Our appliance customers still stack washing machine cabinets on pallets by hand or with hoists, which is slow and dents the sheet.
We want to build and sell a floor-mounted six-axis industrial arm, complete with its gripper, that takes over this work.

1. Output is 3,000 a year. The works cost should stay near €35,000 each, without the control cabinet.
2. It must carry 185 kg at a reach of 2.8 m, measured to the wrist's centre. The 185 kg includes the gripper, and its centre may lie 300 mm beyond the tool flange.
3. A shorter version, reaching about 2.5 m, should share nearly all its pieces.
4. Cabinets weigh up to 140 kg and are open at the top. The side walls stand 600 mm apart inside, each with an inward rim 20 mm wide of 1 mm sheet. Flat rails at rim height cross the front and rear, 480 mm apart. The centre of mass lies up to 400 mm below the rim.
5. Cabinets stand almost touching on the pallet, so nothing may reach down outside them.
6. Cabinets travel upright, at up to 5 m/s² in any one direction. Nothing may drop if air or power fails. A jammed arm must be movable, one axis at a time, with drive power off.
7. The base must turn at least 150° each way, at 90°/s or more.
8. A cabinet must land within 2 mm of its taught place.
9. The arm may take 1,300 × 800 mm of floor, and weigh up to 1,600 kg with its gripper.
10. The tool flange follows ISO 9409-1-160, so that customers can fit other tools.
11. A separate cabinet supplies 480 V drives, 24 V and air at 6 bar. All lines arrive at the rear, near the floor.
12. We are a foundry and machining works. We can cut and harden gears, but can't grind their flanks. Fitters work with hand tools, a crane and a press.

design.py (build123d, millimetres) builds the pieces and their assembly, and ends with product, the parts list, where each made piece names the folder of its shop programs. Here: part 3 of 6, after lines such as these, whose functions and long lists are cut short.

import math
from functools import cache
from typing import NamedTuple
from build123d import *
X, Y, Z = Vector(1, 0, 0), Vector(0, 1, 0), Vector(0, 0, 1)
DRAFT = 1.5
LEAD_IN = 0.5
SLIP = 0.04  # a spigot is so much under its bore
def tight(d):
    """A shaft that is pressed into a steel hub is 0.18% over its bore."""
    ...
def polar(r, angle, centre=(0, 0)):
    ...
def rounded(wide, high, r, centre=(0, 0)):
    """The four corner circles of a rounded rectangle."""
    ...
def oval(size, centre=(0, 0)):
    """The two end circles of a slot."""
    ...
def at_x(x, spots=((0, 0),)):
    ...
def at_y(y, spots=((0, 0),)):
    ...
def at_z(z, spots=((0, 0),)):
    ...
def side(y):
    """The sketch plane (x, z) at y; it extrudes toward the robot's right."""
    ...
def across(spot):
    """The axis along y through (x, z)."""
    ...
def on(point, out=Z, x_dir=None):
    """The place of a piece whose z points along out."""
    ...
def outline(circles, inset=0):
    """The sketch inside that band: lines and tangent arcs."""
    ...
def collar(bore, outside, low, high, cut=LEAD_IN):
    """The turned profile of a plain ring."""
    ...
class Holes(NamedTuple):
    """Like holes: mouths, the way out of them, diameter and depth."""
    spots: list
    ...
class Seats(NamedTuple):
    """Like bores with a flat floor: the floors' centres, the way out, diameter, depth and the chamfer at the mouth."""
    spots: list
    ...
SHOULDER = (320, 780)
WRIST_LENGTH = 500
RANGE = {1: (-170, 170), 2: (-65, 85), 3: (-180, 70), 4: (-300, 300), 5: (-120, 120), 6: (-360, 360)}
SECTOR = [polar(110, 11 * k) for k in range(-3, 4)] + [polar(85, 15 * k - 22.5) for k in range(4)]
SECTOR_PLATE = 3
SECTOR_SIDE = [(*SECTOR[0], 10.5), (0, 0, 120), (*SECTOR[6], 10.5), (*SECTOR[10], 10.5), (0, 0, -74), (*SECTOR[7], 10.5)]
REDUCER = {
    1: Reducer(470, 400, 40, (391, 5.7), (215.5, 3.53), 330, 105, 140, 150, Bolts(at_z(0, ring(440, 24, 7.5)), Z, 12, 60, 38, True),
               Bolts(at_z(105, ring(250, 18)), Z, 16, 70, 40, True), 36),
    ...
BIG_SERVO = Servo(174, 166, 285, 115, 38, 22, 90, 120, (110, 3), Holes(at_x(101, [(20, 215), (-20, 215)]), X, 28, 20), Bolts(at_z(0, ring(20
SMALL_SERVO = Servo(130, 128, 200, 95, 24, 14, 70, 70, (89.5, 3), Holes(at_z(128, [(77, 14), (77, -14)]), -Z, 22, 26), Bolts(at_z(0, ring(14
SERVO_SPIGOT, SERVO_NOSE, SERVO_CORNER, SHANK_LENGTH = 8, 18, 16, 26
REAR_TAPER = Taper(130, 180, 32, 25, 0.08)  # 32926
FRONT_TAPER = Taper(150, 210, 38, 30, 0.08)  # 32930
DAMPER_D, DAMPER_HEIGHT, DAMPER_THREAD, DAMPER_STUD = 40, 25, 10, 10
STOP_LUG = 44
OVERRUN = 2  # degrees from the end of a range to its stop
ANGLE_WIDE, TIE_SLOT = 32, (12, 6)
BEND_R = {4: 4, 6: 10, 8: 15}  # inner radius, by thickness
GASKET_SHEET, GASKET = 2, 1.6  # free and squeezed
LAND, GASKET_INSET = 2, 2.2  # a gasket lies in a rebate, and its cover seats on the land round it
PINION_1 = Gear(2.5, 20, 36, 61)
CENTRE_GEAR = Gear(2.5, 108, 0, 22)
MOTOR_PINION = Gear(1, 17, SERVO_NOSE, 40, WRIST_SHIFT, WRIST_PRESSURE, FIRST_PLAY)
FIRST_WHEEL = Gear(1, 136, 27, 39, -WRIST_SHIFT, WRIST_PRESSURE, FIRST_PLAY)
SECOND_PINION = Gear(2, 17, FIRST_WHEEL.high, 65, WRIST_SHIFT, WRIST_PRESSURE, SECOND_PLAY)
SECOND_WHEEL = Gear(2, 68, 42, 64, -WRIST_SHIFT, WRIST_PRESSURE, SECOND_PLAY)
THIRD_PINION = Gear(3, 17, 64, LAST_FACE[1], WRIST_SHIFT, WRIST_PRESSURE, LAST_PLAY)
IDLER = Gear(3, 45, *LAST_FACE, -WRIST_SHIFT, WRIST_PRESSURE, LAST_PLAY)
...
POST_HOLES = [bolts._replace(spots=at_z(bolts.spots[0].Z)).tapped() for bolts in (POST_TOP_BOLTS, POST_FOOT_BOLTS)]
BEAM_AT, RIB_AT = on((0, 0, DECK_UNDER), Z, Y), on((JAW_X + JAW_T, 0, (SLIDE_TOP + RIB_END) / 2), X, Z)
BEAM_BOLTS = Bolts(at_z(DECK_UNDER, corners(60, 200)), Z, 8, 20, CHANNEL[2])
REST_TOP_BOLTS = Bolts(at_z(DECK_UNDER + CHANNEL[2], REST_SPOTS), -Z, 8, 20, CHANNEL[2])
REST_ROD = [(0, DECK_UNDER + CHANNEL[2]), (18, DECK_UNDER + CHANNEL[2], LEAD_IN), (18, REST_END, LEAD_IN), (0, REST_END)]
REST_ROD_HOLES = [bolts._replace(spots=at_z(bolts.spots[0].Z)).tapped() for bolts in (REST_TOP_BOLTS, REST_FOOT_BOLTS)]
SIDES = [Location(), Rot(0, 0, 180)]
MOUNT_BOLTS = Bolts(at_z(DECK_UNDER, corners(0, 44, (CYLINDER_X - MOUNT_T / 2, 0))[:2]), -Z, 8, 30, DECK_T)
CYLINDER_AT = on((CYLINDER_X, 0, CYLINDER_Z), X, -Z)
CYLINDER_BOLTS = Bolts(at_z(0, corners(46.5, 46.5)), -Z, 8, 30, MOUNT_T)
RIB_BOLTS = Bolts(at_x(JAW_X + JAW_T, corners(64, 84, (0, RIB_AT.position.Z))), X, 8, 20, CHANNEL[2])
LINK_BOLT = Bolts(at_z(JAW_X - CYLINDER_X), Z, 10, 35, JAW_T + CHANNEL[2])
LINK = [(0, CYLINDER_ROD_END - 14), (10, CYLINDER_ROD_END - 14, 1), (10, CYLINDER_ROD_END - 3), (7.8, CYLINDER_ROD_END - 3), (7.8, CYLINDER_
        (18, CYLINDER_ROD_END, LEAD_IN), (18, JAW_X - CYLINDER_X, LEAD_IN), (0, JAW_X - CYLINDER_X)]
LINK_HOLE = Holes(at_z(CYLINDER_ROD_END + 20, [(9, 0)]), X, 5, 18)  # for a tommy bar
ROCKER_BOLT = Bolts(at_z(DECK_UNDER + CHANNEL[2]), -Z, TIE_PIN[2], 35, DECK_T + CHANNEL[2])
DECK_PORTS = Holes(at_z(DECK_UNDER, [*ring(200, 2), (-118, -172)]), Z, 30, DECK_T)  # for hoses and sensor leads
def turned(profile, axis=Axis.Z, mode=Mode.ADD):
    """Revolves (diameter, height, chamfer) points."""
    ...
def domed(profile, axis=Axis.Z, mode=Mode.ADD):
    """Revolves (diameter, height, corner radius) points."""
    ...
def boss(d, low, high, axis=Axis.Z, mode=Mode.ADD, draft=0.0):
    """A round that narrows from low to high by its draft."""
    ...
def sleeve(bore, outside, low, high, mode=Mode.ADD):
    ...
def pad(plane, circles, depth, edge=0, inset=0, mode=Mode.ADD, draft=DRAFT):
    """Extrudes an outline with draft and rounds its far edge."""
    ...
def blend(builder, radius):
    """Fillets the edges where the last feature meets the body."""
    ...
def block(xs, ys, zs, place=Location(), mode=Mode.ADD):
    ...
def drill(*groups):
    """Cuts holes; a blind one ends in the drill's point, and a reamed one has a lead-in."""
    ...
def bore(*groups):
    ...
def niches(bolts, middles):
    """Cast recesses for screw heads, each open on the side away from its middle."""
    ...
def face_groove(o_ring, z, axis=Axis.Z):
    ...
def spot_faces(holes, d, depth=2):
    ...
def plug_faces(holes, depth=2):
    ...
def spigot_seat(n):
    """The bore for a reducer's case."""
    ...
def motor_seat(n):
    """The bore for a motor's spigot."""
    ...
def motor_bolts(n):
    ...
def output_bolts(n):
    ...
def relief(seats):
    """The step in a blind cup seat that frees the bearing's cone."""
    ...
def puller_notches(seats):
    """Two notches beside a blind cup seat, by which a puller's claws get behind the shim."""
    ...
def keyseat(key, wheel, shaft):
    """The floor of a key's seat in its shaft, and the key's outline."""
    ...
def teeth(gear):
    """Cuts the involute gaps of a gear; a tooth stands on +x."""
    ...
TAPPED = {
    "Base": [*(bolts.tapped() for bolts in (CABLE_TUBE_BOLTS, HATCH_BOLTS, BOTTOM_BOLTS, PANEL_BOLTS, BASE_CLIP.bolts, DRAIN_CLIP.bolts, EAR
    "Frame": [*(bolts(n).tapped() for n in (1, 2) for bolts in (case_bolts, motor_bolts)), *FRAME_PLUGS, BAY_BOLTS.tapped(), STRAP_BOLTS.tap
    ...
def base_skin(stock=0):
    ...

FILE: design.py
def base_room(stock=0):
    with BuildPart() as room:
        domed([(0, -10), (590, -10), (560, 30, 20), (345, BASE_CEILING + 3, 12), (290, BASE_CEILING + 3), (290, BASE_CEILING - stock), (0, BASE_CEILING - stock)])
        pad(Plane.XY.offset(-10), rounded(600, TUNNEL_WIDE, 36, (BASE_REAR + 304, 0)), TUNNEL_TOP - TUNNEL_WALL + 10, 10, TUNNEL_WALL)
        pad(Plane.XY.offset(HATCH_TOP + 10), rounded(*HATCH_SIZE, 12, HATCH), -50)
        pad(Plane.YZ.offset(BASE_REAR - 10), rounded(*PANEL_SIZE, 36, (0, PANEL_Z)), 50, inset=24, draft=0)
        boss(CABLE_TUBE_D - 6, BASE_CEILING - 10, BASE_TOP + 10)
        for spot in BOTTOM_BOLTS.spots:
            outward = Vector(spot.X * (spot.X > -BASE_HALF), spot.Y)
            pad(Plane(spot, outward, Z), [(0, 0, 9), (24, 0, 13)], TUNNEL_TOP, mode=Mode.SUBTRACT, draft=-DRAFT)
    return room.part


def make_base():
    with BuildPart() as base:
        add(base_skin())
        add(base_room(), mode=Mode.SUBTRACT)
        bore(BASE_PILOT, SUMP, BASE_BORE, STOP_SEAT, EARTH_SEAT, FLOOR_SPOTS, GUIDE_SEATS, STOP_BOLT.sunk(4), spot_faces(LIFTING_HOLES, FLOOR_SPOTS.d))
        drill(FLOOR_HOLES, BASE_ZERO, LIFTING_HOLES, output_bolts(1).clear(), STOP_BOLT.clear(), *TAPPED["Base"])
    return base.part


def frame_skin(stock=0):
    shoulder = across(SHOULDER)
    with BuildPart() as skin:
        pad(side(0), FRAME_WALL, -WALL_LEFT, 16)
        pad(side(0), FRAME_WALL, -WALL_RIGHT, 16)
        domed([(0, RING_LEFT), (RING_MOUTH, RING_LEFT, 10), (*RING_CROWN, 1800), (RING_D, RING_RIGHT, 8), (0, RING_RIGHT)], shoulder)
        blend(skin, 12)
        domed([(0, RECESS_FLOOR), (RING_RECESS - 16, RECESS_FLOOR, 10), (RING_RECESS, RING_LEFT), (0, RING_LEFT)], shoulder, Mode.SUBTRACT)
        pad(side(RECESS_FLOOR), rounded(176, 176, 20, SHOULDER), RECESS_FLOOR - MOTOR_2_Y - stock)
        domed([(0, DISC_BOTTOM), (DISC_D, DISC_BOTTOM, 6), (DISC_D, DECK, 24), (0, DECK)])
        blend(skin, 12)
        pad(Plane.XY.offset(DECK - 40), rounded(180, 180, 22, MOTOR_1), MOTOR_1_Z - DECK + 40 + stock, draft=0)
        pad(Plane.XY.offset(STOP_1_Z), rounded(*STOP_1_LUG[:2], 8, (DISC_D / 2 + 18, 0)), STOP_1_LUG[2], draft=0)  # meets the stop pin
        pad(Plane.YZ.offset(CRADLE_FACE + 5), CRADLE, CRADLE_FRONT - CRADLE_FACE - 5, 14, draft=0)
        blend(skin, 6)
        pad(Plane.XY.offset(368), [(-150, -100, 30), (-315, -100, 30), (-315, -275, 30), (-80, -215, 30)], 34, 10, draft=0)  # braces the cradle
        for y in PIVOT_YS:
            pad(Plane.YZ.offset(CRADLE_FACE + 6), rounded(PIVOT_WIDE, 176, 8, (y, TRUNNION[1])), -6 - stock, draft=0)
        pad(side(WALL_LEFT - 1), BAY_SIDE, WALL_LEFT - 1 - BAY_RIM - stock, inset=-19)
        for spot in STRAP_BOLTS.spots:
            boss(22, WALL_LEFT - 1, BAY_RIM + stock, across((spot.X, spot.Z)), draft=5)
        pad(side(WALL_RIGHT + 1), rounded(56, 32, 8, OUTRIGGER), WALL_RIGHT + 1 - OUTRIGGER_Y + stock)
    return skin.part


def frame_hollows():
    """The wall is a box that opens into the arch."""
    with BuildPart() as hollows:
        pad(side(WALL_LEFT - FRAME_SKIN), FRAME_WALL, WALL_LEFT - WALL_RIGHT - 2 * FRAME_SKIN, inset=FRAME_SKIN, draft=0)
        turned([(0, RING_LEFT), (RING_MOUTH, RING_LEFT), (RING_D - 40, RING_RIGHT), (0, RING_RIGHT)], across(SHOULDER), Mode.SUBTRACT)
        boss(DISC_D, DISC_BOTTOM, DECK + 2, mode=Mode.SUBTRACT)
        pad(side(BAY_RIM), BAY_SIDE, BAY_RIM - WALL_RIGHT, inset=-FRAME_SKIN, mode=Mode.SUBTRACT, draft=0)
        block((-400, BOARD_BAY[0]), (WALL_RIGHT, WALL_LEFT), (DISC_BOTTOM, SHOULDER[1]), mode=Mode.SUBTRACT)
        pad(Plane.YZ.offset(CRADLE_FACE), rounded(56, 30, 10, (-16, 425)), 115, 8, draft=0)
    with BuildPart() as pocket:  # makes the cradle a box with two windows; its outer horn's tip stays open
        pad(Plane.YZ.offset(CRADLE_FRONT + 1), CRADLE, -53, inset=FRAME_SKIN - 2, draft=0)
        block((CRADLE_FACE, 0), (WALL_RIGHT - 2, WALL_LEFT), (0, SHOULDER[1]), mode=Mode.SUBTRACT)
        block((CRADLE_FRONT - FRAME_SKIN, 0), (2 * BALANCER_Y, 0), (0, TRUNNION[1]), mode=Mode.SUBTRACT)
        for spot in at_x(CRADLE_FRONT, CRADLE_WINDOWS):
            boss(CRADLE_WINDOW_D, -FRAME_SKIN - 1, 1, Axis(spot, X))
    return [hollows.part, pocket.part]

def frame_room(stock=0):
    """Both gear chambers, the arch for the harness and the bay for the boards."""
    middle = STOP_2_ANGLE - sum(RANGE[2]) / 2
    half = (RANGE[2][1] - RANGE[2][0]) / 2 + OVERRUN
    with BuildPart() as room:
        domed([(0, DISC_BOTTOM - 10), (496, DISC_BOTTOM - 10), (492, REDUCER_1_SEAT + 4, 3), (474, REDUCER_1_SEAT + 4), (474, REDUCER_1_SEAT - stock),
               (REDUCER[1].spigot - 6, REDUCER_1_SEAT - stock), (REDUCER[1].spigot - 6, 345), (DISC_D - 2 * FRAME_SKIN, 345, 10), (DISC_D - 2 * FRAME_SKIN, 388, 16),
               (400, 388), (380, CHAMBER_TOP), (128, CHAMBER_TOP), (128, DECK + 20), (0, DECK + 20)])
        boss(BIG_SERVO.spigot - 30, CHAMBER_TOP - 20, MOTOR_1_Z + 10, Axis((*MOTOR_1, 0), Z))
        domed([(0, RING_RIGHT - 10), (426, RING_RIGHT - 10), (420, REDUCER_2_SEAT + 4, 3), (398, REDUCER_2_SEAT + 4), (398, REDUCER_2_SEAT - stock),
               (REDUCER[2].spigot - 6, REDUCER_2_SEAT - stock), (REDUCER[2].spigot - 8, -20, 6), (BIG_SERVO.spigot - 30, -20),
               (BIG_SERVO.spigot - 30, MOTOR_2_Y + 10), (0, MOTOR_2_Y + 10)], across(SHOULDER))
        with BuildSketch(side(STOP_2_Y + DAMPER_D / 2 + 5)):  # the gap in the ring's rim, whose ends stop axis 2
            ends = [(polar(STOP_HALF, middle + way * (half + 90), SHOULDER), middle + way * half) for way in (-1, 1)]
            Polygon(polar(150, ends[0][1], ends[0][0]), polar(280, ends[0][1], ends[0][0]), *(polar(330, middle + a, SHOULDER) for a in (-55, 0, 55)),
                    polar(280, ends[1][1], ends[1][0]), polar(150, ends[1][1], ends[1][0]), align=None)
        extrude(amount=STOP_2_Y + DAMPER_D - RING_RIGHT)
        pad(side(0), ARCH, -WALL_LEFT - 10, draft=-DRAFT)
        pad(side(0), ARCH, -WALL_RIGHT + 10, draft=-DRAFT)
        pad(side(BAY_RIM + 10), BAY_SIDE, BAY_RIM + 8 - BAY_FLOOR, 4)
        boss(BAY_PORT_D, -12, 83, Axis(BAY_PORT, X))
        add(frame_hollows())
    return room.part


def make_frame():
    with BuildPart() as frame:
        add(frame_skin())
        add(frame_room(), mode=Mode.SUBTRACT)
        pad(side(BAY_RIM), BAY_SIDE, GASKET, inset=-BAY_REBATE, mode=Mode.SUBTRACT, draft=0)
        bore(spigot_seat(1), spigot_seat(2), motor_seat(1), motor_seat(2), DECK_SEAL_SEAT, *map(plug_faces, FRAME_PLUGS), spot_faces(STANDOFF_HOLES, 11), BATTERY_SEAT)
        drill(ZERO_2_MOUTH, *FRAME_ZEROS, *TAPPED["Frame"])
    return frame.part


def lower_arm_skin(stock=0):
    parting = side(ARM_PARTING)
    with BuildPart() as skin:
        pad(parting, ARM_SIDE, ARM_PARTING - ARM_INNER, ARM_EDGE)
        pad(parting, ARM_SIDE, ARM_PARTING - ARM_OUTER, ARM_EDGE)
        turned([(0, HUB_FACE), (HUB_SCOOP - 60, HUB_FACE), (HUB_SCOOP + 20, ARM_INNER + 1), (0, ARM_INNER + 1)], Axis.Y, Mode.SUBTRACT)
        domed([(0, ELBOW_FACE), (ELBOW_RECESS - 4, ELBOW_FACE, 5), (ELBOW_RECESS, ARM_INNER + 1), (0, ARM_INNER + 1)], across(ELBOW), Mode.SUBTRACT)
        domed([(0, HUB_FACE + 3), (94, HUB_FACE + 3, 6), (100, ARM_PARTING), (94, EAR_FACE - stock), (0, EAR_FACE - stock)], across(EYE))
        for lug in LUG_AT:  # they carry the dampers
            root = Plane(lug).offset(ARM_PARTING - lug.position.Y)
            pad(root, rounded(60, 64, 12, (-4, 0)), lug.position.Y - ARM_PARTING - 22, 5)
            pad(root, rounded(60, 64, 12, (-4, 0)), -30, 10)
            block((-STOP_LUG / 2, STOP_LUG / 2), (-STOP_LUG / 2, STOP_LUG / 2), (-STOP_LUG / 2 - 1, DAMPER_D / 2), lug)
        pad(side(HUB_FACE - 1), [(*HUB_LUG, 26), (HUB_LUG[0] + 30, HUB_LUG[1] - 30, 20)], -36, 10)
        for spot in ARM_BOSSES:
            boss(34, ARM_INNER - 1, ARM_INNER + 4, across(spot), draft=20)
        boss(38, FRONT_BOSS[0] - 18, FRONT_BOSS[0], Axis((0, *FRONT_BOSS[1:]), X), draft=15)
    return skin.part


def lower_arm_room(stock=0):
    parting = side(ARM_PARTING)
    with BuildPart() as room:
        pad(parting, ARM_SIDE, ARM_PARTING - ARM_INNER + ARM_WALL + 2, ARM_EDGE - ARM_WALL, ARM_WALL)
        pad(parting, ARM_SIDE, ARM_PARTING - ARM_OUTER - ARM_WALL - 1, ARM_EDGE - ARM_WALL, ARM_WALL)
        floor = output_bolts(2).lifted(REDUCER[2].output_bolts.grip)[0].Y
        turned([(0, ARM_INNER), (HUB_TAPER, ARM_INNER), (300, floor + 4), (262, floor + 4), (262, floor - stock), (0, floor - stock)], Axis.Y, Mode.SUBTRACT)
        floor = output_bolts(3).lifted(REDUCER[3].output_bolts.grip - SECTOR_PLATE)[0].Y
        domed([(0, ARM_INNER), (ELBOW_RECESS + 24, ARM_INNER), (ELBOW_RECESS + 20, ELBOW_FACE - 12, 12), (330, ELBOW_FACE - 12), (290, floor + 5),
               (242, floor + 5), (242, floor - stock), (0, floor - stock)], across(ELBOW), Mode.SUBTRACT)
        boss(104, ARM_INNER, ARM_OUTER, across(EYE), Mode.SUBTRACT)
        for spot, d in HUB_OPENINGS:
            boss(d, ARM_OUTER + 30, ARM_OUTER - 10, across(spot), draft=-DRAFT)
        for spot in ARM_WINDOWS:
            pad(side(ARM_INNER + 10), oval(ARM_WINDOW, spot), 30)
        for spot in CABLE_SLOTS:
            pad(side(ARM_OUTER - 10), oval(CABLE_SLOT, spot), -30)
        pad(Plane.YZ.offset(FRONT_WINDOW[0] - 30), oval((44, 60), (ARM_PARTING, FRONT_WINDOW[1])), 50, draft=0)
        for way in (1, -1):  # a slot with round ends for the balancer's eye and rod
            pad(side(BALANCER_Y), EYE_SLOT_SIDE, way * EYE_SLOT / 2, EYE_SLOT_R, draft=0)
    return room.part


def make_lower_arm():
    with BuildPart() as arm:
        add(lower_arm_skin())
        add(lower_arm_room(), mode=Mode.SUBTRACT)
        bore(*ARM_PILOTS, *EAR_BORES, EAR_RELIEF)
        drill(output_bolts(2).clear(), output_bolts(3).clear(), *ARM_ZEROS, *TAPPED["Lower arm"])
    return arm.part


def balancer_skin(stock=0):
    with BuildPart() as skin:
        domed([(0, CAN_REAR - GASKET - stock), (CAN_FLANGE, CAN_REAR - GASKET - stock), (CAN_FLANGE, CAN_REAR + 40, 8), (CAN_D, CAN_REAR + 50, 8), (CAN_D, CAN_FRONT - 4, 16),
               (176, CAN_FRONT, 5), (170, CAN_NOSE + stock), (0, CAN_NOSE + stock)])
        for way in (1, -1):
            boss(104, way * 130, way * (TRUNNION_SHOULDER + stock), Axis.Y, draft=20)
            blend(skin, 8)
            turned([(0, way * 130), (TRUNNION_D + 2 * stock, way * 130), (TRUNNION_D + 2 * stock, way * (TRUNNION_END + stock), 1), (0, way * (TRUNNION_END + stock))], Axis.Y)
        boss(44, 36, 0, Axis(CAN_LIFTING_HOLE.spots[0], X), draft=10)
        blend(skin, 8)
    return skin.part


def balancer_room():
    with BuildPart() as room:
        domed([(0, CAN_REAR - 10), (CAN_BORE, CAN_REAR - 10), (CAN_BORE, SPRING_SEAT, 4), (GUIDE_D - 6, SPRING_SEAT), (GUIDE_D - 6, CAN_NOSE + 10), (0, CAN_NOSE + 10)])
        for outer, inner in (("outer", "middle"), ("middle", "inner")):
            sleeve(SPRINGS[inner].outside + SPRING_PLAY, SPRINGS[outer].bore - SPRING_PLAY, SPRING_SEAT - SPRING_RIB, SPRING_SEAT, Mode.SUBTRACT)
    return room.part


def make_balancer_housing():
    with BuildPart() as housing:
        add(balancer_skin())
        add(balancer_room(), mode=Mode.SUBTRACT)
        bore(CAN_BORE_SEAT, END_REBATE)
        drill(*TAPPED["Balancer housing"])
    return housing.part


def elbow_stops():
    """Where the housing's two stop faces lie, each with its way: x points away from axis 3, y times way toward the damper."""
    stops = []
    for limit, way in ((RANGE[3][0] - OVERRUN, -1), (RANGE[3][1] + OVERRUN, 1)):
        angle = STOP_3_ANGLE + limit
        face = polar(STOP_HALF, angle + 90 * way, polar(STOP_3_R, angle, AXIS_3))
        stops.append((on(at_y(0, [face])[0], Y, at_y(0, [polar(1, angle)])[0]), way))
    return stops


@cache
def barrel(wall=0):
    """One loft from the nose to the gear case's rim, with the scoop for motor 4; with a wall, the room inside it."""
    flow = Edge.make_spline([Vector(row) for row in FLOW])
    sections = []
    for x, share, inset in (flow @ (k / 30) for k in range(31)):
        front, rear = (outline(circles, inset + wall).outer_wire() for circles in (BARREL, GEAR_CASE))
        ends = [rear @ (k / 40) for k in range(40)]
        starts = [front.closest_points(Edge.make_line((0, 0), 2 * end))[0] for end in ends]
        rim = [start + (end - start) * share / 100 for start, end in zip(starts, ends)]
        sections.append(Plane.YZ.offset(x - wall) * Face(Wire(Edge.make_spline(rim, periodic=True, parameters=list(range(41))))))
    with BuildPart() as body:
        loft(sections)
        pad(Plane.YZ.offset(MOTOR_4_X - 1), MOTOR_SCOOP, SMALL_SERVO.length, inset=-wall, mode=Mode.SUBTRACT, draft=0)
    return body.part


def arm_housing_skin(stock=0):
    with BuildPart() as skin:
        add(barrel())
        pad(Plane.YZ.offset(LID_FACE - stock), GEAR_CASE, CASE_RIM + stock, 5, -1, draft=0)
        domed([(0, REDUCER_3_SEAT + 1), (ELBOW_RING_D, REDUCER_3_SEAT + 1, 3), (ELBOW_RING_D, MOTOR_3_Y - 6, 28), (0, MOTOR_3_Y - 6)], across(AXIS_3))
        blend(skin, 10)
        boss(344, REDUCER_3_SEAT + 1, REDUCER_3_SEAT - stock, across(AXIS_3))
        domed([(0, NOSE_REAR), (NOSE_D, NOSE_REAR, 10), (NOSE_D, HOUSING_FRONT - 8), (NOSE_D - 16 - 2 * stock, HOUSING_FRONT + stock), (0, HOUSING_FRONT + stock)], Axis.X)
        pad(Plane.YZ.offset(MOTOR_4_X - 16), rounded(122, 132, 13, (MOTOR_4[0] + 4.5, MOTOR_4[1])), 16 + stock, draft=0)
        pad(side(MOTOR_3_Y - 7), rounded(162, 162, 12, AXIS_3), -7 - stock)
        pad(side(REDUCER_3_SEAT + 4), ELBOW_RIB, REDUCER_3_SEAT + 5 - MOTOR_3_Y, 4)
        pad(Plane(RIDGE).offset(-24), rounded(170, 44, 12, (-82, -10)), 24, 3, draft=5)  # carries the harness
        pad(Plane(TOP_BRACKET.place).offset(-36), [(p.X, p.Y, 18) for p in TOP_BRACKET.own_bolts.spots], 36, 3, draft=3)
        pad(Plane.XY.offset(TONGUE_Z[0]), TONGUE, TONGUE_Z[1] - TONGUE_Z[0], 3)
        x, y, z = HOUSING_ZEROS[0].spots[0]
        pad(side(y), [(x, z, 15), (x, z + 30, 22)], -ZERO_3_LUG, 4)
        for way, angle in ((1, SIDE_BRACKET), (-1, ELBOW_BRACKET)):
            pad(side(way * 70), [(p.X, p.Z, 15) for p in angle.bolts.spots], way * (70 - NOSE_PAD), 3)
        for place, way in elbow_stops():
            pad(Plane(place).offset(STOP_3_Y - DAMPER_D / 2), [(x, y * way, r) for x, y, r in ELBOW_STOP[::way]], 84, draft=0)
            pad(Plane(place).offset(REDUCER_3_SEAT + 2), [(2, 2 * way, 30), (-30, 30 * way, 20), (-62, -56 * way, 20), (-16, -52 * way, 30)][::way], 44, 14, draft=0)
        boss(NOSE_D - 8, HOUSING_FRONT + stock, 260, Axis.X, Mode.SUBTRACT)
    return skin.part


def arm_housing_room():
    with BuildPart() as room:
        add(barrel(BARREL_WALL))
        split(bisect_by=Plane.YZ.offset(MOTOR_4_X))
        boss(REDUCER[3].flange + 10, REDUCER_3_SEAT, MOTOR_3_Y - 8, across(AXIS_3), Mode.SUBTRACT)
        pad(Plane.YZ.offset(MOTOR_4_X - 1), [(*SHAFT_4B, SLEEVE_D / 2 + 10), GEAR_CASE[2]], 11, mode=Mode.SUBTRACT)
        boss(REAR_TAPER.outside + 72, MOTOR_4_X - 2, REAR_CUP_X + 16, Axis.X, Mode.SUBTRACT, 45)
        turned([(0, FRONT_CUP_X - 14), (FRONT_TAPER.outside + 6, FRONT_CUP_X - 14), (NOSE_D + 24, FRONT_CUP_X + 12), (NOSE_D + 24, HOUSING_FRONT), (0, HOUSING_FRONT)],
               Axis.X, Mode.SUBTRACT)
        domed([(0, CASE_JOINT), (REAR_TAPER.outside - 6, CASE_JOINT), (REAR_TAPER.outside - 6, REAR_CUP_X - 3), (156, REAR_CUP_X - 3), (156, 60), (190, 85),
               (190, FRONT_CUP_X + 3), (FRONT_TAPER.outside - 6, FRONT_CUP_X + 3), (FRONT_TAPER.outside - 6, HOUSING_FRONT + 10), (0, HOUSING_FRONT + 10)], Axis.X)
        pad(Plane.YZ.offset(CASE_JOINT - 10), GEAR_CASE, MOTOR_4_X - CASE_FLOOR - CASE_JOINT + 10, 3, CASE_WALL, draft=0)
        boss(SMALL_SERVO.spigot - 30, MOTOR_4_X - 30, MOTOR_4_X + 10, Axis((0, *MOTOR_4), X))
        domed([(0, REDUCER_3_SEAT - 10), (REDUCER[3].spigot - 6, REDUCER_3_SEAT - 10), (REDUCER[3].spigot - 8, MOTOR_3_Y - MOTOR_3_WALL, 6),
               (BIG_SERVO.spigot - 30, MOTOR_3_Y - MOTOR_3_WALL), (BIG_SERVO.spigot - 30, MOTOR_3_Y + 10), (0, MOTOR_3_Y + 10)], across(AXIS_3))
        for bolts, wall in ((motor_bolts(3), MOTOR_3_WALL), (motor_bolts(4), CASE_FLOOR)):
            for spot in bolts.spots:
                boss(SCREW_BOSS[0], wall - 1, wall + SCREW_BOSS[1], Axis(spot, -bolts.out), Mode.SUBTRACT, 15)
    return room.part


def make_arm_housing():
    with BuildPart() as housing:
        add(arm_housing_skin())
        add(arm_housing_room(), mode=Mode.SUBTRACT)
        pad(Plane.YZ.offset(LID_FACE), GEAR_CASE, GASKET, inset=LAND, mode=Mode.SUBTRACT, draft=0)
        bore(FRONT_CUP_SEAT, REAR_CUP_SEAT, CASE_CUP_SEATS, relief(CASE_CUP_SEATS), CASE_SLEEVE_SEAT, spigot_seat(3), motor_seat(3), motor_seat(4), MOTOR_4_BORE,
             plug_faces(ELBOW_PLUGS), Seats(at_x(LID_FACE + 4, LID_DOWELS), -X, CASE_DOWEL_HOLES.d, 4, LEAD_IN + GASKET))
        drill(CASE_DOWEL_HOLES, CASE_INDEX_HOLE, *HOUSING_ZEROS, *TAPPED["Arm housing"])
    return housing.part


def gear_lid_skin(stock=0):
    with BuildPart() as skin:
        pad(Plane.YZ.offset(LID_FACE + stock), GEAR_CASE, -LID_FLANGE - stock, draft=2)
        pad(Plane.YZ.offset(LID_FACE - LID_FLANGE), GEAR_CASE, LID_BACK - LID_FACE + LID_FLANGE, 10, CASE_WALL + 1, draft=3)
    return skin.part


def gear_lid_room():
    with BuildPart() as room:
        pad(Plane.YZ.offset(LID_FACE + 5), GEAR_CASE, -23, 3, CASE_WALL + 10, draft=3)
        for d, spots in ((124, LID_SEAL_SEAT.spots), (68, LID_CUP_SEATS.spots), (76, LID_SLEEVE_SEAT.spots), (32, LID_PLUGS.spots), (20, CAP_BOLTS.spots)):
            for spot in spots:
                boss(d, LID_BACK, LID_FACE + 5, Axis((0, spot.Y, spot.Z), X), Mode.SUBTRACT, 3)
        boss(REAR_SEAL[1] - 8, LID_FACE + 5, LID_BACK - 1, Axis.X, draft=2)
    return room.part


def make_gear_case_lid():
    with BuildPart() as lid:
        add(gear_lid_skin())
        add(gear_lid_room(), mode=Mode.SUBTRACT)
        bore(LID_CUP_SEATS, puller_notches(LID_CUP_SEATS), LID_SLEEVE_SEAT, LID_SEAL_SEAT, plug_faces(LID_PLUGS))
        drill(LID_BOLTS.clear(), LID_DOWEL_HOLES, LID_INDEX_HOLE, *TAPPED["Gear case lid"])
    return lid.part


def cable_cap_skin(stock=0):
    with BuildPart() as skin:
        domed([(0, LID_BACK + stock), (CAP_D, LID_BACK + stock), (CAP_D - 1, LID_BACK - CAP_BOLTS.grip, 2), (CAP_D - 34, LID_BACK - CAP_BOLTS.grip, 2),
               (CAP_D - 40, CAP_END, 16), (0, CAP_END)], Axis.X)
    return skin.part


def cable_cap_room():
    with BuildPart() as room:
        domed([(0, LID_BACK + 5), (CAP_D - 43, LID_BACK + 5), (CAP_D - 50, CAP_END + 5, 11), (0, CAP_END + 5)], Axis.X)
        pad(Plane.YZ.offset(LID_BACK + 5), [(*polar(r, CAP_GATE), 28) for r in (60, 110)], -66, 14, draft=3)
    return room.part


def make_cable_cap():
    with BuildPart() as cap:
        add(cable_cap_skin())
        add(cable_cap_room(), mode=Mode.SUBTRACT)
        drill(CAP_BOLTS.clear())
    return cap.part


def forearm_skin(stock=0):
    shank = [(p[0] + 2 * stock, p[1] - stock, *(() if stock else p[2:])) for p in TUBE_SHANK[:-1]]
    back = TUBE_FRONT - JOINT_T - BACK_CUT
    with BuildPart() as skin:
        pad(Plane.YZ.offset(50), TUBE_WINDOW, 50, inset=-WINDOW_BEAD[0])
        boss(TUBE_D + 2 * WINDOW_BEAD[1], 0, back, mode=Mode.INTERSECT)
        turned([(0, TUBE_REAR - stock), *shank, TUBE_SHANK[-1], (0, TUBE_SHANK[-1][1])])
        domed([(0, TUBE_SHANK[-1][1]), TUBE_SHANK[-1], (TUBE_D, 470, 200), (166, back - 0.8, 5), *((d, TUBE_FRONT - z) for d, z in BACK_EDGE[::-1]),
               (JOINT_D, TUBE_FRONT + stock), (0, TUBE_FRONT + stock)])
        boss(26, -42, 0, Axis(TUBE_CLIP.spot, TUBE_CLIP.out), draft=5)
    return skin.part


def forearm_room():
    with BuildPart() as room:
        domed([(0, TUBE_REAR - 10), (76, TUBE_REAR - 10), (76, TUBE_REAR + 30, 10), (108, TUBE_REAR + 55, 10), (108, 70), (122, 145, 20), (TUBE_D - 20, 195, 20),
               (TUBE_D - 20, 420, 200), (JOINT_PILOT - 14, TUBE_FRONT - 45), (JOINT_PILOT - 14, TUBE_FRONT + 10), (0, TUBE_FRONT + 10)])
        pad(Plane.YZ.offset(50), TUBE_WINDOW, 50, draft=-DRAFT)
        pad(Plane.YZ.offset(-50), oval(HOSE_WINDOW[::-1], (0, HOSE_WINDOW_X)), -50, draft=-DRAFT)
    return room.part


def flange_back(face):
    sleeve(BACK_D, JOINT_D + 1, face - JOINT_T - BACK_CUT - 1, face - JOINT_T, Mode.SUBTRACT)


def flange_edge(face, way=1):
    turned([(JOINT_D - 2 * FLANGE_EDGE, face), (JOINT_D + 2, face), (JOINT_D + 2, face - way * (FLANGE_EDGE + 1))], mode=Mode.SUBTRACT)


def make_forearm_tube():
    with BuildPart() as tube:
        add(forearm_skin())
        add(forearm_room(), mode=Mode.SUBTRACT)
        bore(TUBE_PILOT)
        flange_back(TUBE_FRONT)
        flange_edge(TUBE_FRONT)
        drill(TUBE_BOLTS.clear(), SHORT_BOLTS.clear(), TUBE_DOWEL_HOLE, SHANK_DOWEL_HOLES, TUBE_ZERO, *TAPPED["Forearm tube"])
    return tube.part


def extender_skin(stock=0):
    end = [(0, -5 - stock), (JOINT_PILOT - SLIP - 2 + 2 * stock, -5 - stock), (JOINT_PILOT - SLIP + 2 * stock, -4 - stock), (JOINT_PILOT - SLIP + 2 * stock, -stock),
           (JOINT_D, -stock)]
    rear, front = [*end, (JOINT_D, JOINT_T, 2), (NECK_D, JOINT_T, 8)], [*end, *BACK_EDGE, (NECK_D, JOINT_T + BACK_CUT, 8)]
    with BuildPart() as skin:
        domed([(d, TUBE_FRONT + z, *r) for d, z, *r in rear] + [(d, EXTENDER_FRONT - z, *r) for d, z, *r in reversed(front)])
        pad(Plane.YZ.offset(10 - NECK_D / 2), oval((64, 30), (NECK_PAD.Y, NECK_PAD.Z)), NECK_PAD.X + NECK_D / 2 - 10, draft=10)
    return skin.part


def extender_room():
    with BuildPart() as room:
        boss(EXTENDER_BORE, TUBE_FRONT - 15, EXTENDER_FRONT + 15)
    return room.part


def make_extender():
    with BuildPart() as extender:
        add(extender_skin())
        add(extender_room(), mode=Mode.SUBTRACT)
        flange_back(EXTENDER_FRONT)
        flange_edge(EXTENDER_FRONT)
        flange_edge(TUBE_FRONT, -1)
        drill(DRIVER_HOLES, WRIST_BOLTS.clear(), *EXTENDER_DOWEL_HOLES, *TAPPED["Extender"])
    return extender.part


def fork_skin(stock=0):
    with BuildPart() as skin:
        for way in (1, -1):
            pad(side(0), FORK_SIDE, way * (FORK_FACE + GASKET + stock), inset=-FORK_FACE * math.tan(math.radians(DRAFT)))
        domed([(0, -WRIST_LENGTH - stock), (JOINT_D, -WRIST_LENGTH - stock), (JOINT_D + 6, -440, 150), (JOINT_D - 24, -330), (0, -330)], Axis.X)
        block((-WRIST_LENGTH - 20, -WRIST_LENGTH - stock), (-150, 150), (-150, 150), mode=Mode.SUBTRACT)
    return skin.part

def fork_throat(stock=0):
    """The gap between the branches, in which the tilt body swings."""
    with BuildPart() as throat:
        pad(side(FORK_GAP), FORK_THROAT, 2 * FORK_GAP, draft=0)
        for way in (1, -1):
            hub = [(0, FORK_GAP + 1), (FORK_HUB[0], FORK_GAP + 1), (FORK_HUB[1], FORK_BOSS), (FORK_HUB[1] - 2, FORK_BOSS - stock), (0, FORK_BOSS - stock)]
            turned([(d, way * y) for d, y in hub], Axis.Y, Mode.SUBTRACT)
        long, thick, high = TILT_DAMPER
        for place in TILT_DAMPER_AT:
            pad(Plane(place).offset(-1), rounded(long + 6, TILT_LUG, 3, (0, (thick + TILT_LUG) / 2)), high, mode=Mode.SUBTRACT, draft=0)
        pad(side(FORK_GAP + 1), [(*SHAFT_5B, 84), (*IDLER_SPOT, 24)], FORK_GAP + 1 - WHEEL_WALL, 6, mode=Mode.SUBTRACT)  # wall round the second wheel
    return throat.part


def fork_gear_room(stock=0):
    top = side(FORK_FACE + 10)
    with BuildPart() as room:
        pad(top, FORK_SIDE, FORK_FACE + 10 - FORK_FLOOR, 2, FORK_WALL - 0.5)
        pad(top, [(*SHAFT_5B, 74), (*SHAFT_5A, 60)], FORK_FACE + 13 - MOTOR_5_Y - SECOND_WHEEL.low, 2)
        pad(top, [(*SHAFT_5B, 34), (*SHAFT_5A, 74), (*MOTOR_5, 40), (*SHAFT_5A, 74)], FORK_FACE + 10 - MOTOR_5_Y - CASE_FLOOR, 2)
        boss(36, FORK_FLOOR - 1, MOTOR_5_Y + IDLER.low - SHIM[2] + stock, across(IDLER_SPOT), Mode.SUBTRACT)
    return room.part


def fork_motor_room(stock=0):
    top = side(-FORK_FACE - 10)
    with BuildPart() as room:
        pad(top, FORK_SIDE, FORK_FLOOR - FORK_FACE - 10, 2, FORK_WALL - 0.5)
        pad(top, [(-222, -60, 34), (-222, 60, 34), (MOTOR_5[0] + 3, 0, 88)], -FORK_FACE - 12 - MOTOR_5_Y, 3, draft=0)
        pad(Plane.YZ.offset(-WRIST_LENGTH), oval((28, 82), (-97, 0)), 35, mode=Mode.SUBTRACT, draft=0)  # boss for two screws of the joint
        pad(top, rounded(SMALL_SERVO.flange, SMALL_SERVO.flange, SERVO_CORNER, MOTOR_5), -FORK_FACE - 12 - MOTOR_5_Y, inset=-MOTOR_ROOM, draft=0)
        pad(side(MOTOR_5_Y + 3), rounded(126, 126, 18, MOTOR_5), 3 + stock, mode=Mode.SUBTRACT)
        x, y, z = WRIST_BRACKET.place.position
        pad(side(MOTOR_5_Y + 3), rounded(ANGLE_WIDE, 50, 6, (x, z - 35)), MOTOR_5_Y + 3 - y + stock, mode=Mode.SUBTRACT)
        pad(side(26), [(-505, 40, 24), (-400, 20, 24), (-400, 76, 20), (-455, 76, 20)], 52, draft=0)  # the harness passes over the motor
        boss(SMALL_SERVO.spigot - 30, MOTOR_5_Y - 10, MOTOR_5_Y + CASE_FLOOR + 5, across(MOTOR_5))
        boss(TILT_SEAL[1] - 5, -FORK_FACE, FORK_FACE, Axis.Y)
    return room.part


def make_wrist_fork():
    with BuildPart() as fork:
        add(fork_skin())
        for room in (fork_throat(), fork_gear_room(), fork_motor_room()):
            add(room, mode=Mode.SUBTRACT)
        for way in (1, -1):
            pad(side(way * FORK_FACE), FORK_SIDE, -way * GASKET, inset=LAND, mode=Mode.SUBTRACT, draft=0)
        bore(RETAINER_RECESS, *TILT_BEARING_SEATS, *FORK_BORES, FORK_CUP_SEATS, relief(FORK_CUP_SEATS), FORK_AXLE_SEAT, FORK_PILOT, motor_seat(5))
        drill(FORK_DOWEL_HOLES, FORK_JOINT_DOWEL_HOLE, FORK_ZERO, TILT_DAMPER_BOLTS.clear(), AXLE_BOLT.placed(AXLE_AT).clear(), *TAPPED["Wrist fork"])
    return fork.part


def wrist_cover_skin(way, top, stock=0):
    with BuildPart() as skin:
        pad(side(way * (FORK_FACE + GASKET - stock)), FORK_SIDE, way * (FORK_FACE + GASKET - stock - top), 34, draft=2)
        niches(GEAR_COVER_BOLTS if way > 0 else CABLE_COVER_BOLTS, [X * min(max(x, FORK_SIDE[1][0]), 0) for x, _ in COVER_SPOTS])
    return skin.part


def gear_cover_room(stock=0):
    face, ceiling = FORK_FACE - 4, MOTOR_5_Y + CASE_LID + 1
    with BuildPart() as room:
        pad(side(face), FORK_SIDE, face - ceiling, 2, FORK_WALL - 0.5, draft=2)
        for pocket in COVER_POCKETS:
            pad(side(ceiling - 1), pocket, ceiling + 6 - GEAR_COVER_TOP, 8, draft=3)
        for spot in COVER_SPOTS:
            boss(18.6, ceiling + 1, face, across(spot), Mode.SUBTRACT, DRAFT)
        boss(38, ceiling + 1, MOTOR_5_Y + CASE_LID - stock, across(IDLER_SPOT), Mode.SUBTRACT, 3)
    return room.part


def make_wrist_gear_cover():
    with BuildPart() as cover:
        add(wrist_cover_skin(1, GEAR_COVER_TOP))
        add(gear_cover_room(), mode=Mode.SUBTRACT)
        bore(COVER_CUP_SEATS, puller_notches(COVER_CUP_SEATS), COVER_AXLE_SEAT, plug_faces(WRIST_PLUGS, 4))
        drill(GEAR_COVER_BOLTS.clear(), COVER_DOWEL_HOLES, *TAPPED["Wrist gear cover"])
    return cover.part


def cable_cover_room():
    with BuildPart() as room:
        pad(side(4 - FORK_FACE), FORK_SIDE, CABLE_COVER_TOP - CABLE_COVER_WALL - FORK_FACE + 4, 24, CLIP_PAD, draft=2)
        for spot in COVER_SPOTS:
            boss(20, -CABLE_COVER_TOP, 4 - FORK_FACE, across(spot), Mode.SUBTRACT, DRAFT)
        for spot in (COVER_CLIP.spot, *MAST_BOLTS.spots):
            boss(18, 0, CLIP_PAD, Axis(spot, Y), Mode.SUBTRACT, 5)
    return room.part


def make_wrist_cable_cover():
    with BuildPart() as cover:
        add(wrist_cover_skin(-1, CABLE_COVER_TOP))
        add(cable_cover_room(), mode=Mode.SUBTRACT)
        drill(CABLE_COVER_BOLTS.clear(), *TAPPED["Wrist cable cover"])
    return cover.part


def tilt_skin(stock=0):
    with BuildPart() as skin:
        domed([(0, TILT_REAR - stock), (TILT_D, TILT_REAR - stock), (TILT_D, 86, 10), (TILT_BELL, 98, 4), (TILT_BELL, REDUCER_6_SEAT + stock), (0, REDUCER_6_SEAT + stock)])
        for way in (1, -1):
            boss(122, way * 40, way * (TILT_CHEEK + stock), Axis.Y, draft=3)
        block((-STRIKER_HALF, STRIKER_HALF), (-70, -TILT_BELL / 2), (2 * STRIKER_R - REDUCER_6_SEAT, REDUCER_6_SEAT + stock))
        for way in (1, -1):  # carries the swivel's stay
            pad(side(0), rounded(30, STAY_PAD[1], 2, (STAY_X - 8, STAY_ZS[0])), way * STAY_PAD[0] / 2, inset=-1)
        block((STAY_X + stock, TILT_BELL), (-TILT_BELL, TILT_BELL), (0, REDUCER_6_SEAT), mode=Mode.SUBTRACT)
    return skin.part


def tilt_room():
    with BuildPart() as room:
        domed([(0, TILT_REAR - 10), (SHIELD_PILOT - 6, TILT_REAR - 10), (SHIELD_PILOT - 8, -6), (88, 4), (88, FRONT_BALL_Z - 3, 6), (30, FRONT_BALL_Z - 3), (30, 110),
               (REDUCER[6].spigot - 7, 110, 6), (REDUCER[6].spigot - 6, REDUCER_6_SEAT + 10), (0, REDUCER_6_SEAT + 10)])
    return room.part


def make_tilt_body():
    with BuildPart() as body:
        add(tilt_skin())
        bore(*TILT_BORES, TILT_SPIGOT_SEAT, *CHEEK_SEATS, plug_faces(TILT_PLUG, 4))
        face_groove(WHEEL_5_RING, TILT_CHEEK, Axis.Y)
        drill(CHEEK_DOWEL_HOLES, SHIELD_DOWEL_HOLE, TILT_ZERO, *TAPPED["Tilt body"])
    return body.part


def motor_cap_skin(stock=0):
    with BuildPart() as skin:
        domed([(0, SHIELD_BACK + stock), (TILT_D + stock / 6, SHIELD_BACK + stock), (TILT_D - 14, TILT_CAP_END, 22), (0, TILT_CAP_END)])
        niches(TILT_CAP_BOLTS, [Z] * len(TILT_CAP_BOLTS.spots))
    return skin.part


def motor_cap_room():
    with BuildPart() as room:
        domed([(0, SHIELD_BACK + 5), (TILT_D - 12, SHIELD_BACK + 5), (TILT_D - 26, TILT_CAP_END + 6, 16), (0, TILT_CAP_END + 6)])
        for spot in TILT_CAP_BOLTS.spots:
            boss(26, TILT_CAP_END, SHIELD_BACK + 6, Axis((spot.X, spot.Y, 0), Z), Mode.SUBTRACT, 2)
    return room.part


def make_motor_cap():
    with BuildPart() as cap:
        add(motor_cap_skin())
        add(motor_cap_room(), mode=Mode.SUBTRACT)
        drill(TILT_CAP_BOLTS.clear())
    return cap.part


def pivot_bracket_skin(stock=0):
    with BuildPart() as skin:
        for way in (1, -1):
            pad(Plane.XY, PIVOT_SIDE, way * (PIVOT_WIDE / 2 + stock))
        block((PIVOT_FOOT + stock, 100), (-100, 100), (-50, 50), mode=Mode.SUBTRACT)
    return skin.part


def make_pivot_bracket():
    with BuildPart() as bracket:
        add(pivot_bracket_skin())
        bore(PIVOT_BORE, spot_faces(PIVOT_HOLES, 26, 6))
        drill(PIVOT_HOLES)
    return bracket.part


def rod_eye_skin(stock=0):
    with BuildPart() as skin:
        for way in (1, -1):
            pad(side(0), EYE_SIDE, way * (EYE_WIDE / 2 + stock), draft=5)
    return skin.part


def make_rod_eye():
    with BuildPart() as eye:
        add(rod_eye_skin())
        split(bisect_by=Plane.XY.offset(ROD_FRONT))
        bore(*EYE_SEATS)
        drill(ROD_THREAD)
    return eye.part


# ---------------------------------------------------------------- turned pieces
def lathe_piece(profile, *holes, seats=()):
    with BuildPart() as piece:
        turned(profile)
        bore(*seats)
        if holes:
            drill(*holes)
    return piece.part


def make_cable_tube():
    return lathe_piece(CABLE_TUBE, CABLE_TUBE_BOLTS.clear())


def make_stop_pin():
    return lathe_piece(STOP_PIN_PROFILE, STOP_BOLT.placed(Pos(STOP_PIN).inverse()).tapped())


def make_rod_guide():
    return lathe_piece(GUIDE, GUIDE_BOLTS.clear())


def make_piston():
    return lathe_piece(PISTON, PISTON_BOLTS.clear(), seats=[PISTON_SEAT])


def make_piston_rod():
    return lathe_piece(ROD_PROFILE, PISTON_BOLTS.tapped())


def coil_spring(spring):
    return lathe_piece(collar(spring.bore, spring.outside, 0, spring.fitted, 0))


def make_outer_spring():
    return coil_spring(SPRINGS["outer"])


def make_middle_spring():
    return coil_spring(SPRINGS["middle"])


def make_inner_spring():
    return coil_spring(SPRINGS["inner"])


def make_eye_ring():
    return lathe_piece(EYE_RING)


def make_eye_spacer():
    return lathe_piece(EYE_SPACER)


def make_eye_pin():
    return lathe_piece(EYE_PIN, PIN_BOLTS.clear())


def make_balancer_cap():
    return lathe_piece(END_CAP, END_CAP_BOLTS.clear())


def make_preload_sleeve():
    return lathe_piece(PRELOAD_SLEEVE)


def make_eccentric_sleeve():
    with BuildPart() as piece:
        turned(SLEEVE_OUTSIDE, Axis((-SLEEVE_THROW, 0, 0), Z))
        boss(SLEEVE_EYE, -SLEEVE_FLOOR, 0, mode=Mode.SUBTRACT)
        bore(SLEEVE_BORE)
        drill(SLEEVE_HOLES)
    return piece.part


def make_idler_axle():
    with BuildPart() as axle:
        turned(AXLE)
        turned(AXLE_ENDS, Axis((AXLE_THROW, 0, 0), Z))
        drill(AXLE_HOLE, AXLE_BOLT.tapped())
    return axle.part


def make_tilt_journal():
    return lathe_piece(JOURNAL, JOURNAL_BOLTS.clear(JOURNAL_BOLTS.grip), seats=[JOURNAL_BOLTS.sunk(8)])


def make_seal_sleeve():
    return lathe_piece(SEAL_SLEEVE)


def make_bearing_retainer():
    return lathe_piece(RETAINER, RETAINER_BOLTS.clear(), seats=[RETAINER_BOLTS.sunk(RETAINER_BOLTS.d)])


def make_end_shield():
    return lathe_piece(SHIELD, *SHIELD_HOLES)


def make_rotor_shaft():
    return lathe_piece(ROTOR_SHAFT, SHAFT_6_BORE)


def make_tool_disc():
    return lathe_piece(TOOL_DISC, output_bolts(6).clear(), TOOL_BOLTS.tapped(DISC_T), TOOL_DOWEL_HOLE, DISC_ZERO, seats=[output_bolts(6).sunk(9)])


def make_mast_spacer():
    return lathe_piece(MAST_SPACER, MAST_SPACER_HOLE)


def make_centring_ring():
    return lathe_piece(CENTRING_RING)


def make_rest_rod():
    return lathe_piece(REST_ROD, *REST_ROD_HOLES)


def make_jaw_link():
    return lathe_piece(LINK, LINK_BOLT.tapped(), LINK_HOLE)


# ---------------------------------------------------------------- gears
def pinion_profile(gear, motor):
    """Its shank is shrunk into the motor's hollow shaft, and stops on a neck or on the ends of its teeth."""
    shank = tight(motor.shank)
    neck = [(motor.shaft - 4, z) for z in (SERVO_NOSE, gear.low) if gear.low > SERVO_NOSE]
    return [(0, SERVO_NOSE - SHANK_LENGTH), (shank, SERVO_NOSE - SHANK_LENGTH, 1), (shank, SERVO_NOSE), *neck, *gear.blank, (0, gear.high)]


def wheel_profile(gear, hole):
    return [(hole, gear.low, LEAD_IN), *gear.blank, (hole, gear.high, LEAD_IN)]


def gear_piece(profile, gear, *holes, seats=()):
    with BuildPart() as piece:
        add(lathe_piece(profile, *holes, seats=seats))
        teeth(gear)
    return piece.part


def keyed_wheel(profile, gear, key):
    hole, low, _ = profile[0]
    with BuildPart() as wheel:
        turned(profile)
        teeth(gear)
        block((0, hole / 2 + KEYWAY), (-key[0] / 2, key[0] / 2), (low, gear.high), mode=Mode.SUBTRACT)
    return wheel.part


def pinion_shaft(profile, gear, wheel, seat, key):
    with BuildPart() as shaft:
        turned(profile)
        teeth(gear)
        pad(*keyseat(key, wheel, seat), key[1], mode=Mode.SUBTRACT, draft=0)
    return shaft.part


def make_axis_1_pinion():
    return gear_piece(pinion_profile(PINION_1, BIG_SERVO), PINION_1)


def make_centre_gear():
    return gear_piece(CENTRE_GEAR_PROFILE, CENTRE_GEAR, CENTRE_GEAR_BOLTS.clear())


def make_motor_pinion():
    return gear_piece(pinion_profile(MOTOR_PINION, SMALL_SERVO), MOTOR_PINION)


def make_first_wheel():
    return keyed_wheel(FIRST_WHEEL_PROFILE, FIRST_WHEEL, FIRST_KEY)


def make_first_shaft():
    return pinion_shaft(FIRST_SHAFT, SECOND_PINION, FIRST_HUB, FIRST_BORE, FIRST_KEY)


def make_second_wheel():
    return keyed_wheel(wheel_profile(SECOND_WHEEL, SECOND_BORE), SECOND_WHEEL, SECOND_KEY)

def make_second_shaft():
    return pinion_shaft(SECOND_SHAFT, THIRD_PINION, SECOND_WHEEL, SECOND_BORE, SECOND_KEY)


def make_axis_4_wheel():
    with BuildPart() as wheel:
        add(gear_piece(WHEEL_4_PROFILE, TUBE_WHEEL, WHEEL_4_BOLTS.clear(), WHEEL_4_DOWEL_HOLES, seats=[WHEEL_4_BOLTS.sunk(11)]))
        face_groove(WHEEL_4_RING, TUBE_REAR)
    return wheel.part


def make_idler():
    return gear_piece(IDLER_PROFILE, IDLER)


def make_axis_5_wheel():
    return gear_piece(WHEEL_5_PROFILE, TILT_WHEEL, WHEEL_5_BOLTS.clear(), WHEEL_5_DOWEL_HOLES)


# ---------------------------------------------------------------- sheet and plate
def plate(plane, circles, thick, *holes, windows=(), margin=0):
    with BuildPart() as piece:
        pad(plane, circles, thick, inset=margin, draft=0)
        for window, inset in windows:
            pad(plane, window, thick, inset=inset, mode=Mode.SUBTRACT, draft=0)
        if holes:
            drill(*holes)
    return piece.part


def make_base_hatch():
    return plate(Plane.XY.offset(HATCH_TOP), rounded(HATCH_SIZE[0] + 44, HATCH_SIZE[1] + 44, 16, HATCH), SHEET, HATCH_BOLTS.clear())


def make_base_bottom():
    return plate(Plane.XY.offset(BOTTOM_Z - SHEET), BOTTOM_SIDE, SHEET, BOTTOM_BOLTS.clear())


def make_connector_panel():
    return plate(Plane.YZ.offset(BASE_REAR), rounded(*PANEL_SIZE, 12, (0, PANEL_Z)), -PANEL_T, PANEL_BOLTS.clear(), POWER_BOLTS.tapped(PANEL_T), PANEL_PORTS,
                 windows=[(rounded(*POWER_WINDOW, 4, POWER_SOCKET), 0)])


def make_board_cover():
    return plate(side(BAY_RIM), BAY_SIDE, -BAY_COVER_T, BAY_BOLTS.clear(), BUTTON_HOLES, margin=-BAY_REBATE - LAND)


def make_bay_gasket():
    return plate(side(BAY_RIM - GASKET), BAY_SIDE, -GASKET_SHEET, BAY_BOLTS.clear(), windows=[(BAY_SIDE, -1)], margin=GASKET_INSET - LAND - BAY_REBATE)


def make_arch_strap():
    left, right = (spot.X for spot in STRAP_BOLTS.spots)
    return plate(side(BAY_RIM), oval((right - left + 26, 26), ((left + right) / 2, STRAP_Z)), -STRAP_BOLTS.grip, STRAP_BOLTS.clear(),
                 windows=[(oval(TIE_SLOT[::-1], (x, STRAP_Z)), 0) for x in (-18, 18)])


def bracket(angle):
    with BuildPart() as piece:
        with BuildSketch(Plane.XZ) as section:
            Polygon((0, 0), (angle.foot, 0), (angle.foot, angle.thick), (angle.thick, angle.thick), (angle.thick, angle.leg), (0, angle.leg), align=None)
            for corner, radius in (((0, 0), BEND_R[angle.thick] + angle.thick), ((angle.thick, angle.thick), BEND_R[angle.thick])):
                fillet(section.vertices().sort_by_distance(corner)[0], radius)
        extrude(amount=ANGLE_WIDE / 2, both=True)
        for height in angle.slots:
            pad(Plane.YZ, oval(TIE_SLOT, (0, height)), angle.thick, mode=Mode.SUBTRACT, draft=0)
        drill(angle.own_bolts.clear())
    return piece.part


def make_shoulder_bracket():
    return bracket(SHOULDER_BRACKET)


def make_elbow_bracket():
    return bracket(ELBOW_BRACKET)


def make_side_bracket():
    return bracket(SIDE_BRACKET)


def make_top_bracket():
    return bracket(TOP_BRACKET)


def make_wrist_bracket():
    return bracket(WRIST_BRACKET)


def make_swivel_stay():
    size = (STAY_PAD[0], STAY_ZS[1] - STAY_ZS[0] + STAY_PAD[1])
    return plate(Plane.YZ.offset(STAY_X), rounded(*size, 5, (0, sum(STAY_ZS) / 2)), STAY_T, *(bolts.clear() for bolts in STAY_BOLTS))


def make_hose_mast():
    return plate(side(-CABLE_COVER_TOP - MAST_GAP), MAST_SIDE, MAST_T, MAST_BOLTS.clear(bottom=MAST_GAP), MAST_CLIP.bolts.tapped(MAST_T))


def make_sector_washer():
    return plate(Plane.XY, SECTOR_SIDE, SECTOR_PLATE, Holes(at_z(SECTOR_PLATE, SECTOR), Z, 13, SECTOR_PLATE))


def make_gear_case_gasket():
    return plate(Plane.YZ.offset(CASE_JOINT), GEAR_CASE, -GASKET_SHEET, LID_BOLTS.clear(), Holes(CASE_DOWEL_HOLES.spots, X, CASE_DOWEL_HOLES.d, GASKET_SHEET),
                 windows=[(GEAR_CASE, CASE_WALL)], margin=GASKET_INSET)


def make_wrist_gasket():
    return plate(side(FORK_FACE), FORK_SIDE, -GASKET_SHEET, GEAR_COVER_BOLTS.clear(), Holes(FORK_DOWEL_HOLES.spots, -Y, FORK_DOWEL_HOLES.d, GASKET_SHEET),
                 windows=[(FORK_SIDE, FORK_WALL)], margin=GASKET_INSET)


def make_balancer_gasket():
    return lathe_piece(collar(*END_GASKET, CAN_REAR - GASKET_SHEET, CAN_REAR, 0), END_BOLTS.clear())


def make_balancer_end_plate():
    profile = [(END_OPENING, END_FACE), (CAN_FLANGE, END_FACE, LEAD_IN), (CAN_FLANGE, CAN_REAR - GASKET), (END_OPENING, CAN_REAR - GASKET)]
    return lathe_piece(profile, END_BOLTS.clear(), END_CAP_BOLTS.tapped(END_BOLTS.grip - GASKET))


def circuit_board(name):
    pegs = [(x + peg, PLUG_ROW + PEG_AHEAD) for x, pins in BOARD_PLUGS[name].values() for peg in PLUG_PEGS[pins]]
    return plate(Plane.XY, rounded(*BOARD_SIZE, BOARD_CORNER), BOARD_T, Holes(at_z(BOARD_T, BOARD_HOLES), Z, 3.2, BOARD_T), Holes(at_z(BOARD_T, pegs), Z, 3, BOARD_T))


def make_measurement_board():
    return circuit_board("measurement")


def make_brake_release_board():
    return circuit_board("brake")


# ---------------------------------------------------------------- gripper
def make_adapter_plate():
    with BuildPart() as adapter:
        block((-ADAPTER / 2, ADAPTER / 2), (-ADAPTER / 2, ADAPTER / 2), (SWIVEL_T, POST_TOP))
        bore(ADAPTER_SEAT, ADAPTER_PORT, POST_TOP_BOLTS.sunk(10))
        drill(TOOL_BOLTS.clear(), POST_TOP_BOLTS.clear(), ADAPTER_DOWEL_HOLE)
    return adapter.part


def make_gripper_post():
    with BuildPart() as post:
        block((-POST / 2, POST / 2), (-POST / 2, POST / 2), (POST_TOP, POST_END))
        drill(*POST_HOLES)
    return post.part


def make_gripper_deck():
    with BuildPart() as deck:
        pad(Plane.XY.offset(POST_END), DECK_SIDE, DECK_T, draft=0)
        chamfer(deck.faces().filter_by(Plane.XY).edges(), LEAD_IN)
        drill(POST_FOOT_BOLTS.clear(), *(MOUNT_BOLTS.placed(turn).clear() for turn in SIDES), ROCKER_BOLT.clear(), DECK_PORTS, *TAPPED["Gripper deck"])
    return deck.part


def channel(place, length, *holes):
    """Its back lies on z = 0."""
    wide, deep, wall = CHANNEL
    with BuildPart() as piece:
        block((-length / 2, length / 2), (-wide / 2, wide / 2), (0, deep))
        block((-length / 2, length / 2), (wall - wide / 2, wide / 2 - wall), (wall, deep), mode=Mode.SUBTRACT)
        drill(*(group.placed(place.inverse()) for group in holes))
    return piece.part


def make_gripper_beam():
    return channel(BEAM_AT, BEAM_LENGTH, BEAM_BOLTS.clear(), REST_TOP_BOLTS.clear(), ROCKER_BOLT.clear(), *TAPPED["Gripper beam"])


def make_jaw_rib():
    return channel(RIB_AT, RIB_END - SLIDE_TOP, RIB_BOLTS.clear(), LINK_BOLT.placed(CYLINDER_AT).clear())


def make_cylinder_mount():
    with BuildPart() as mount:
        block((CYLINDER_X - MOUNT_T, CYLINDER_X), (-MOUNT_WIDE / 2, MOUNT_WIDE / 2), (DECK_UNDER, MOUNT_END))
        drill(MOUNT_BOLTS.tapped(), CYLINDER_BOLTS.placed(CYLINDER_AT).clear())
    return mount.part
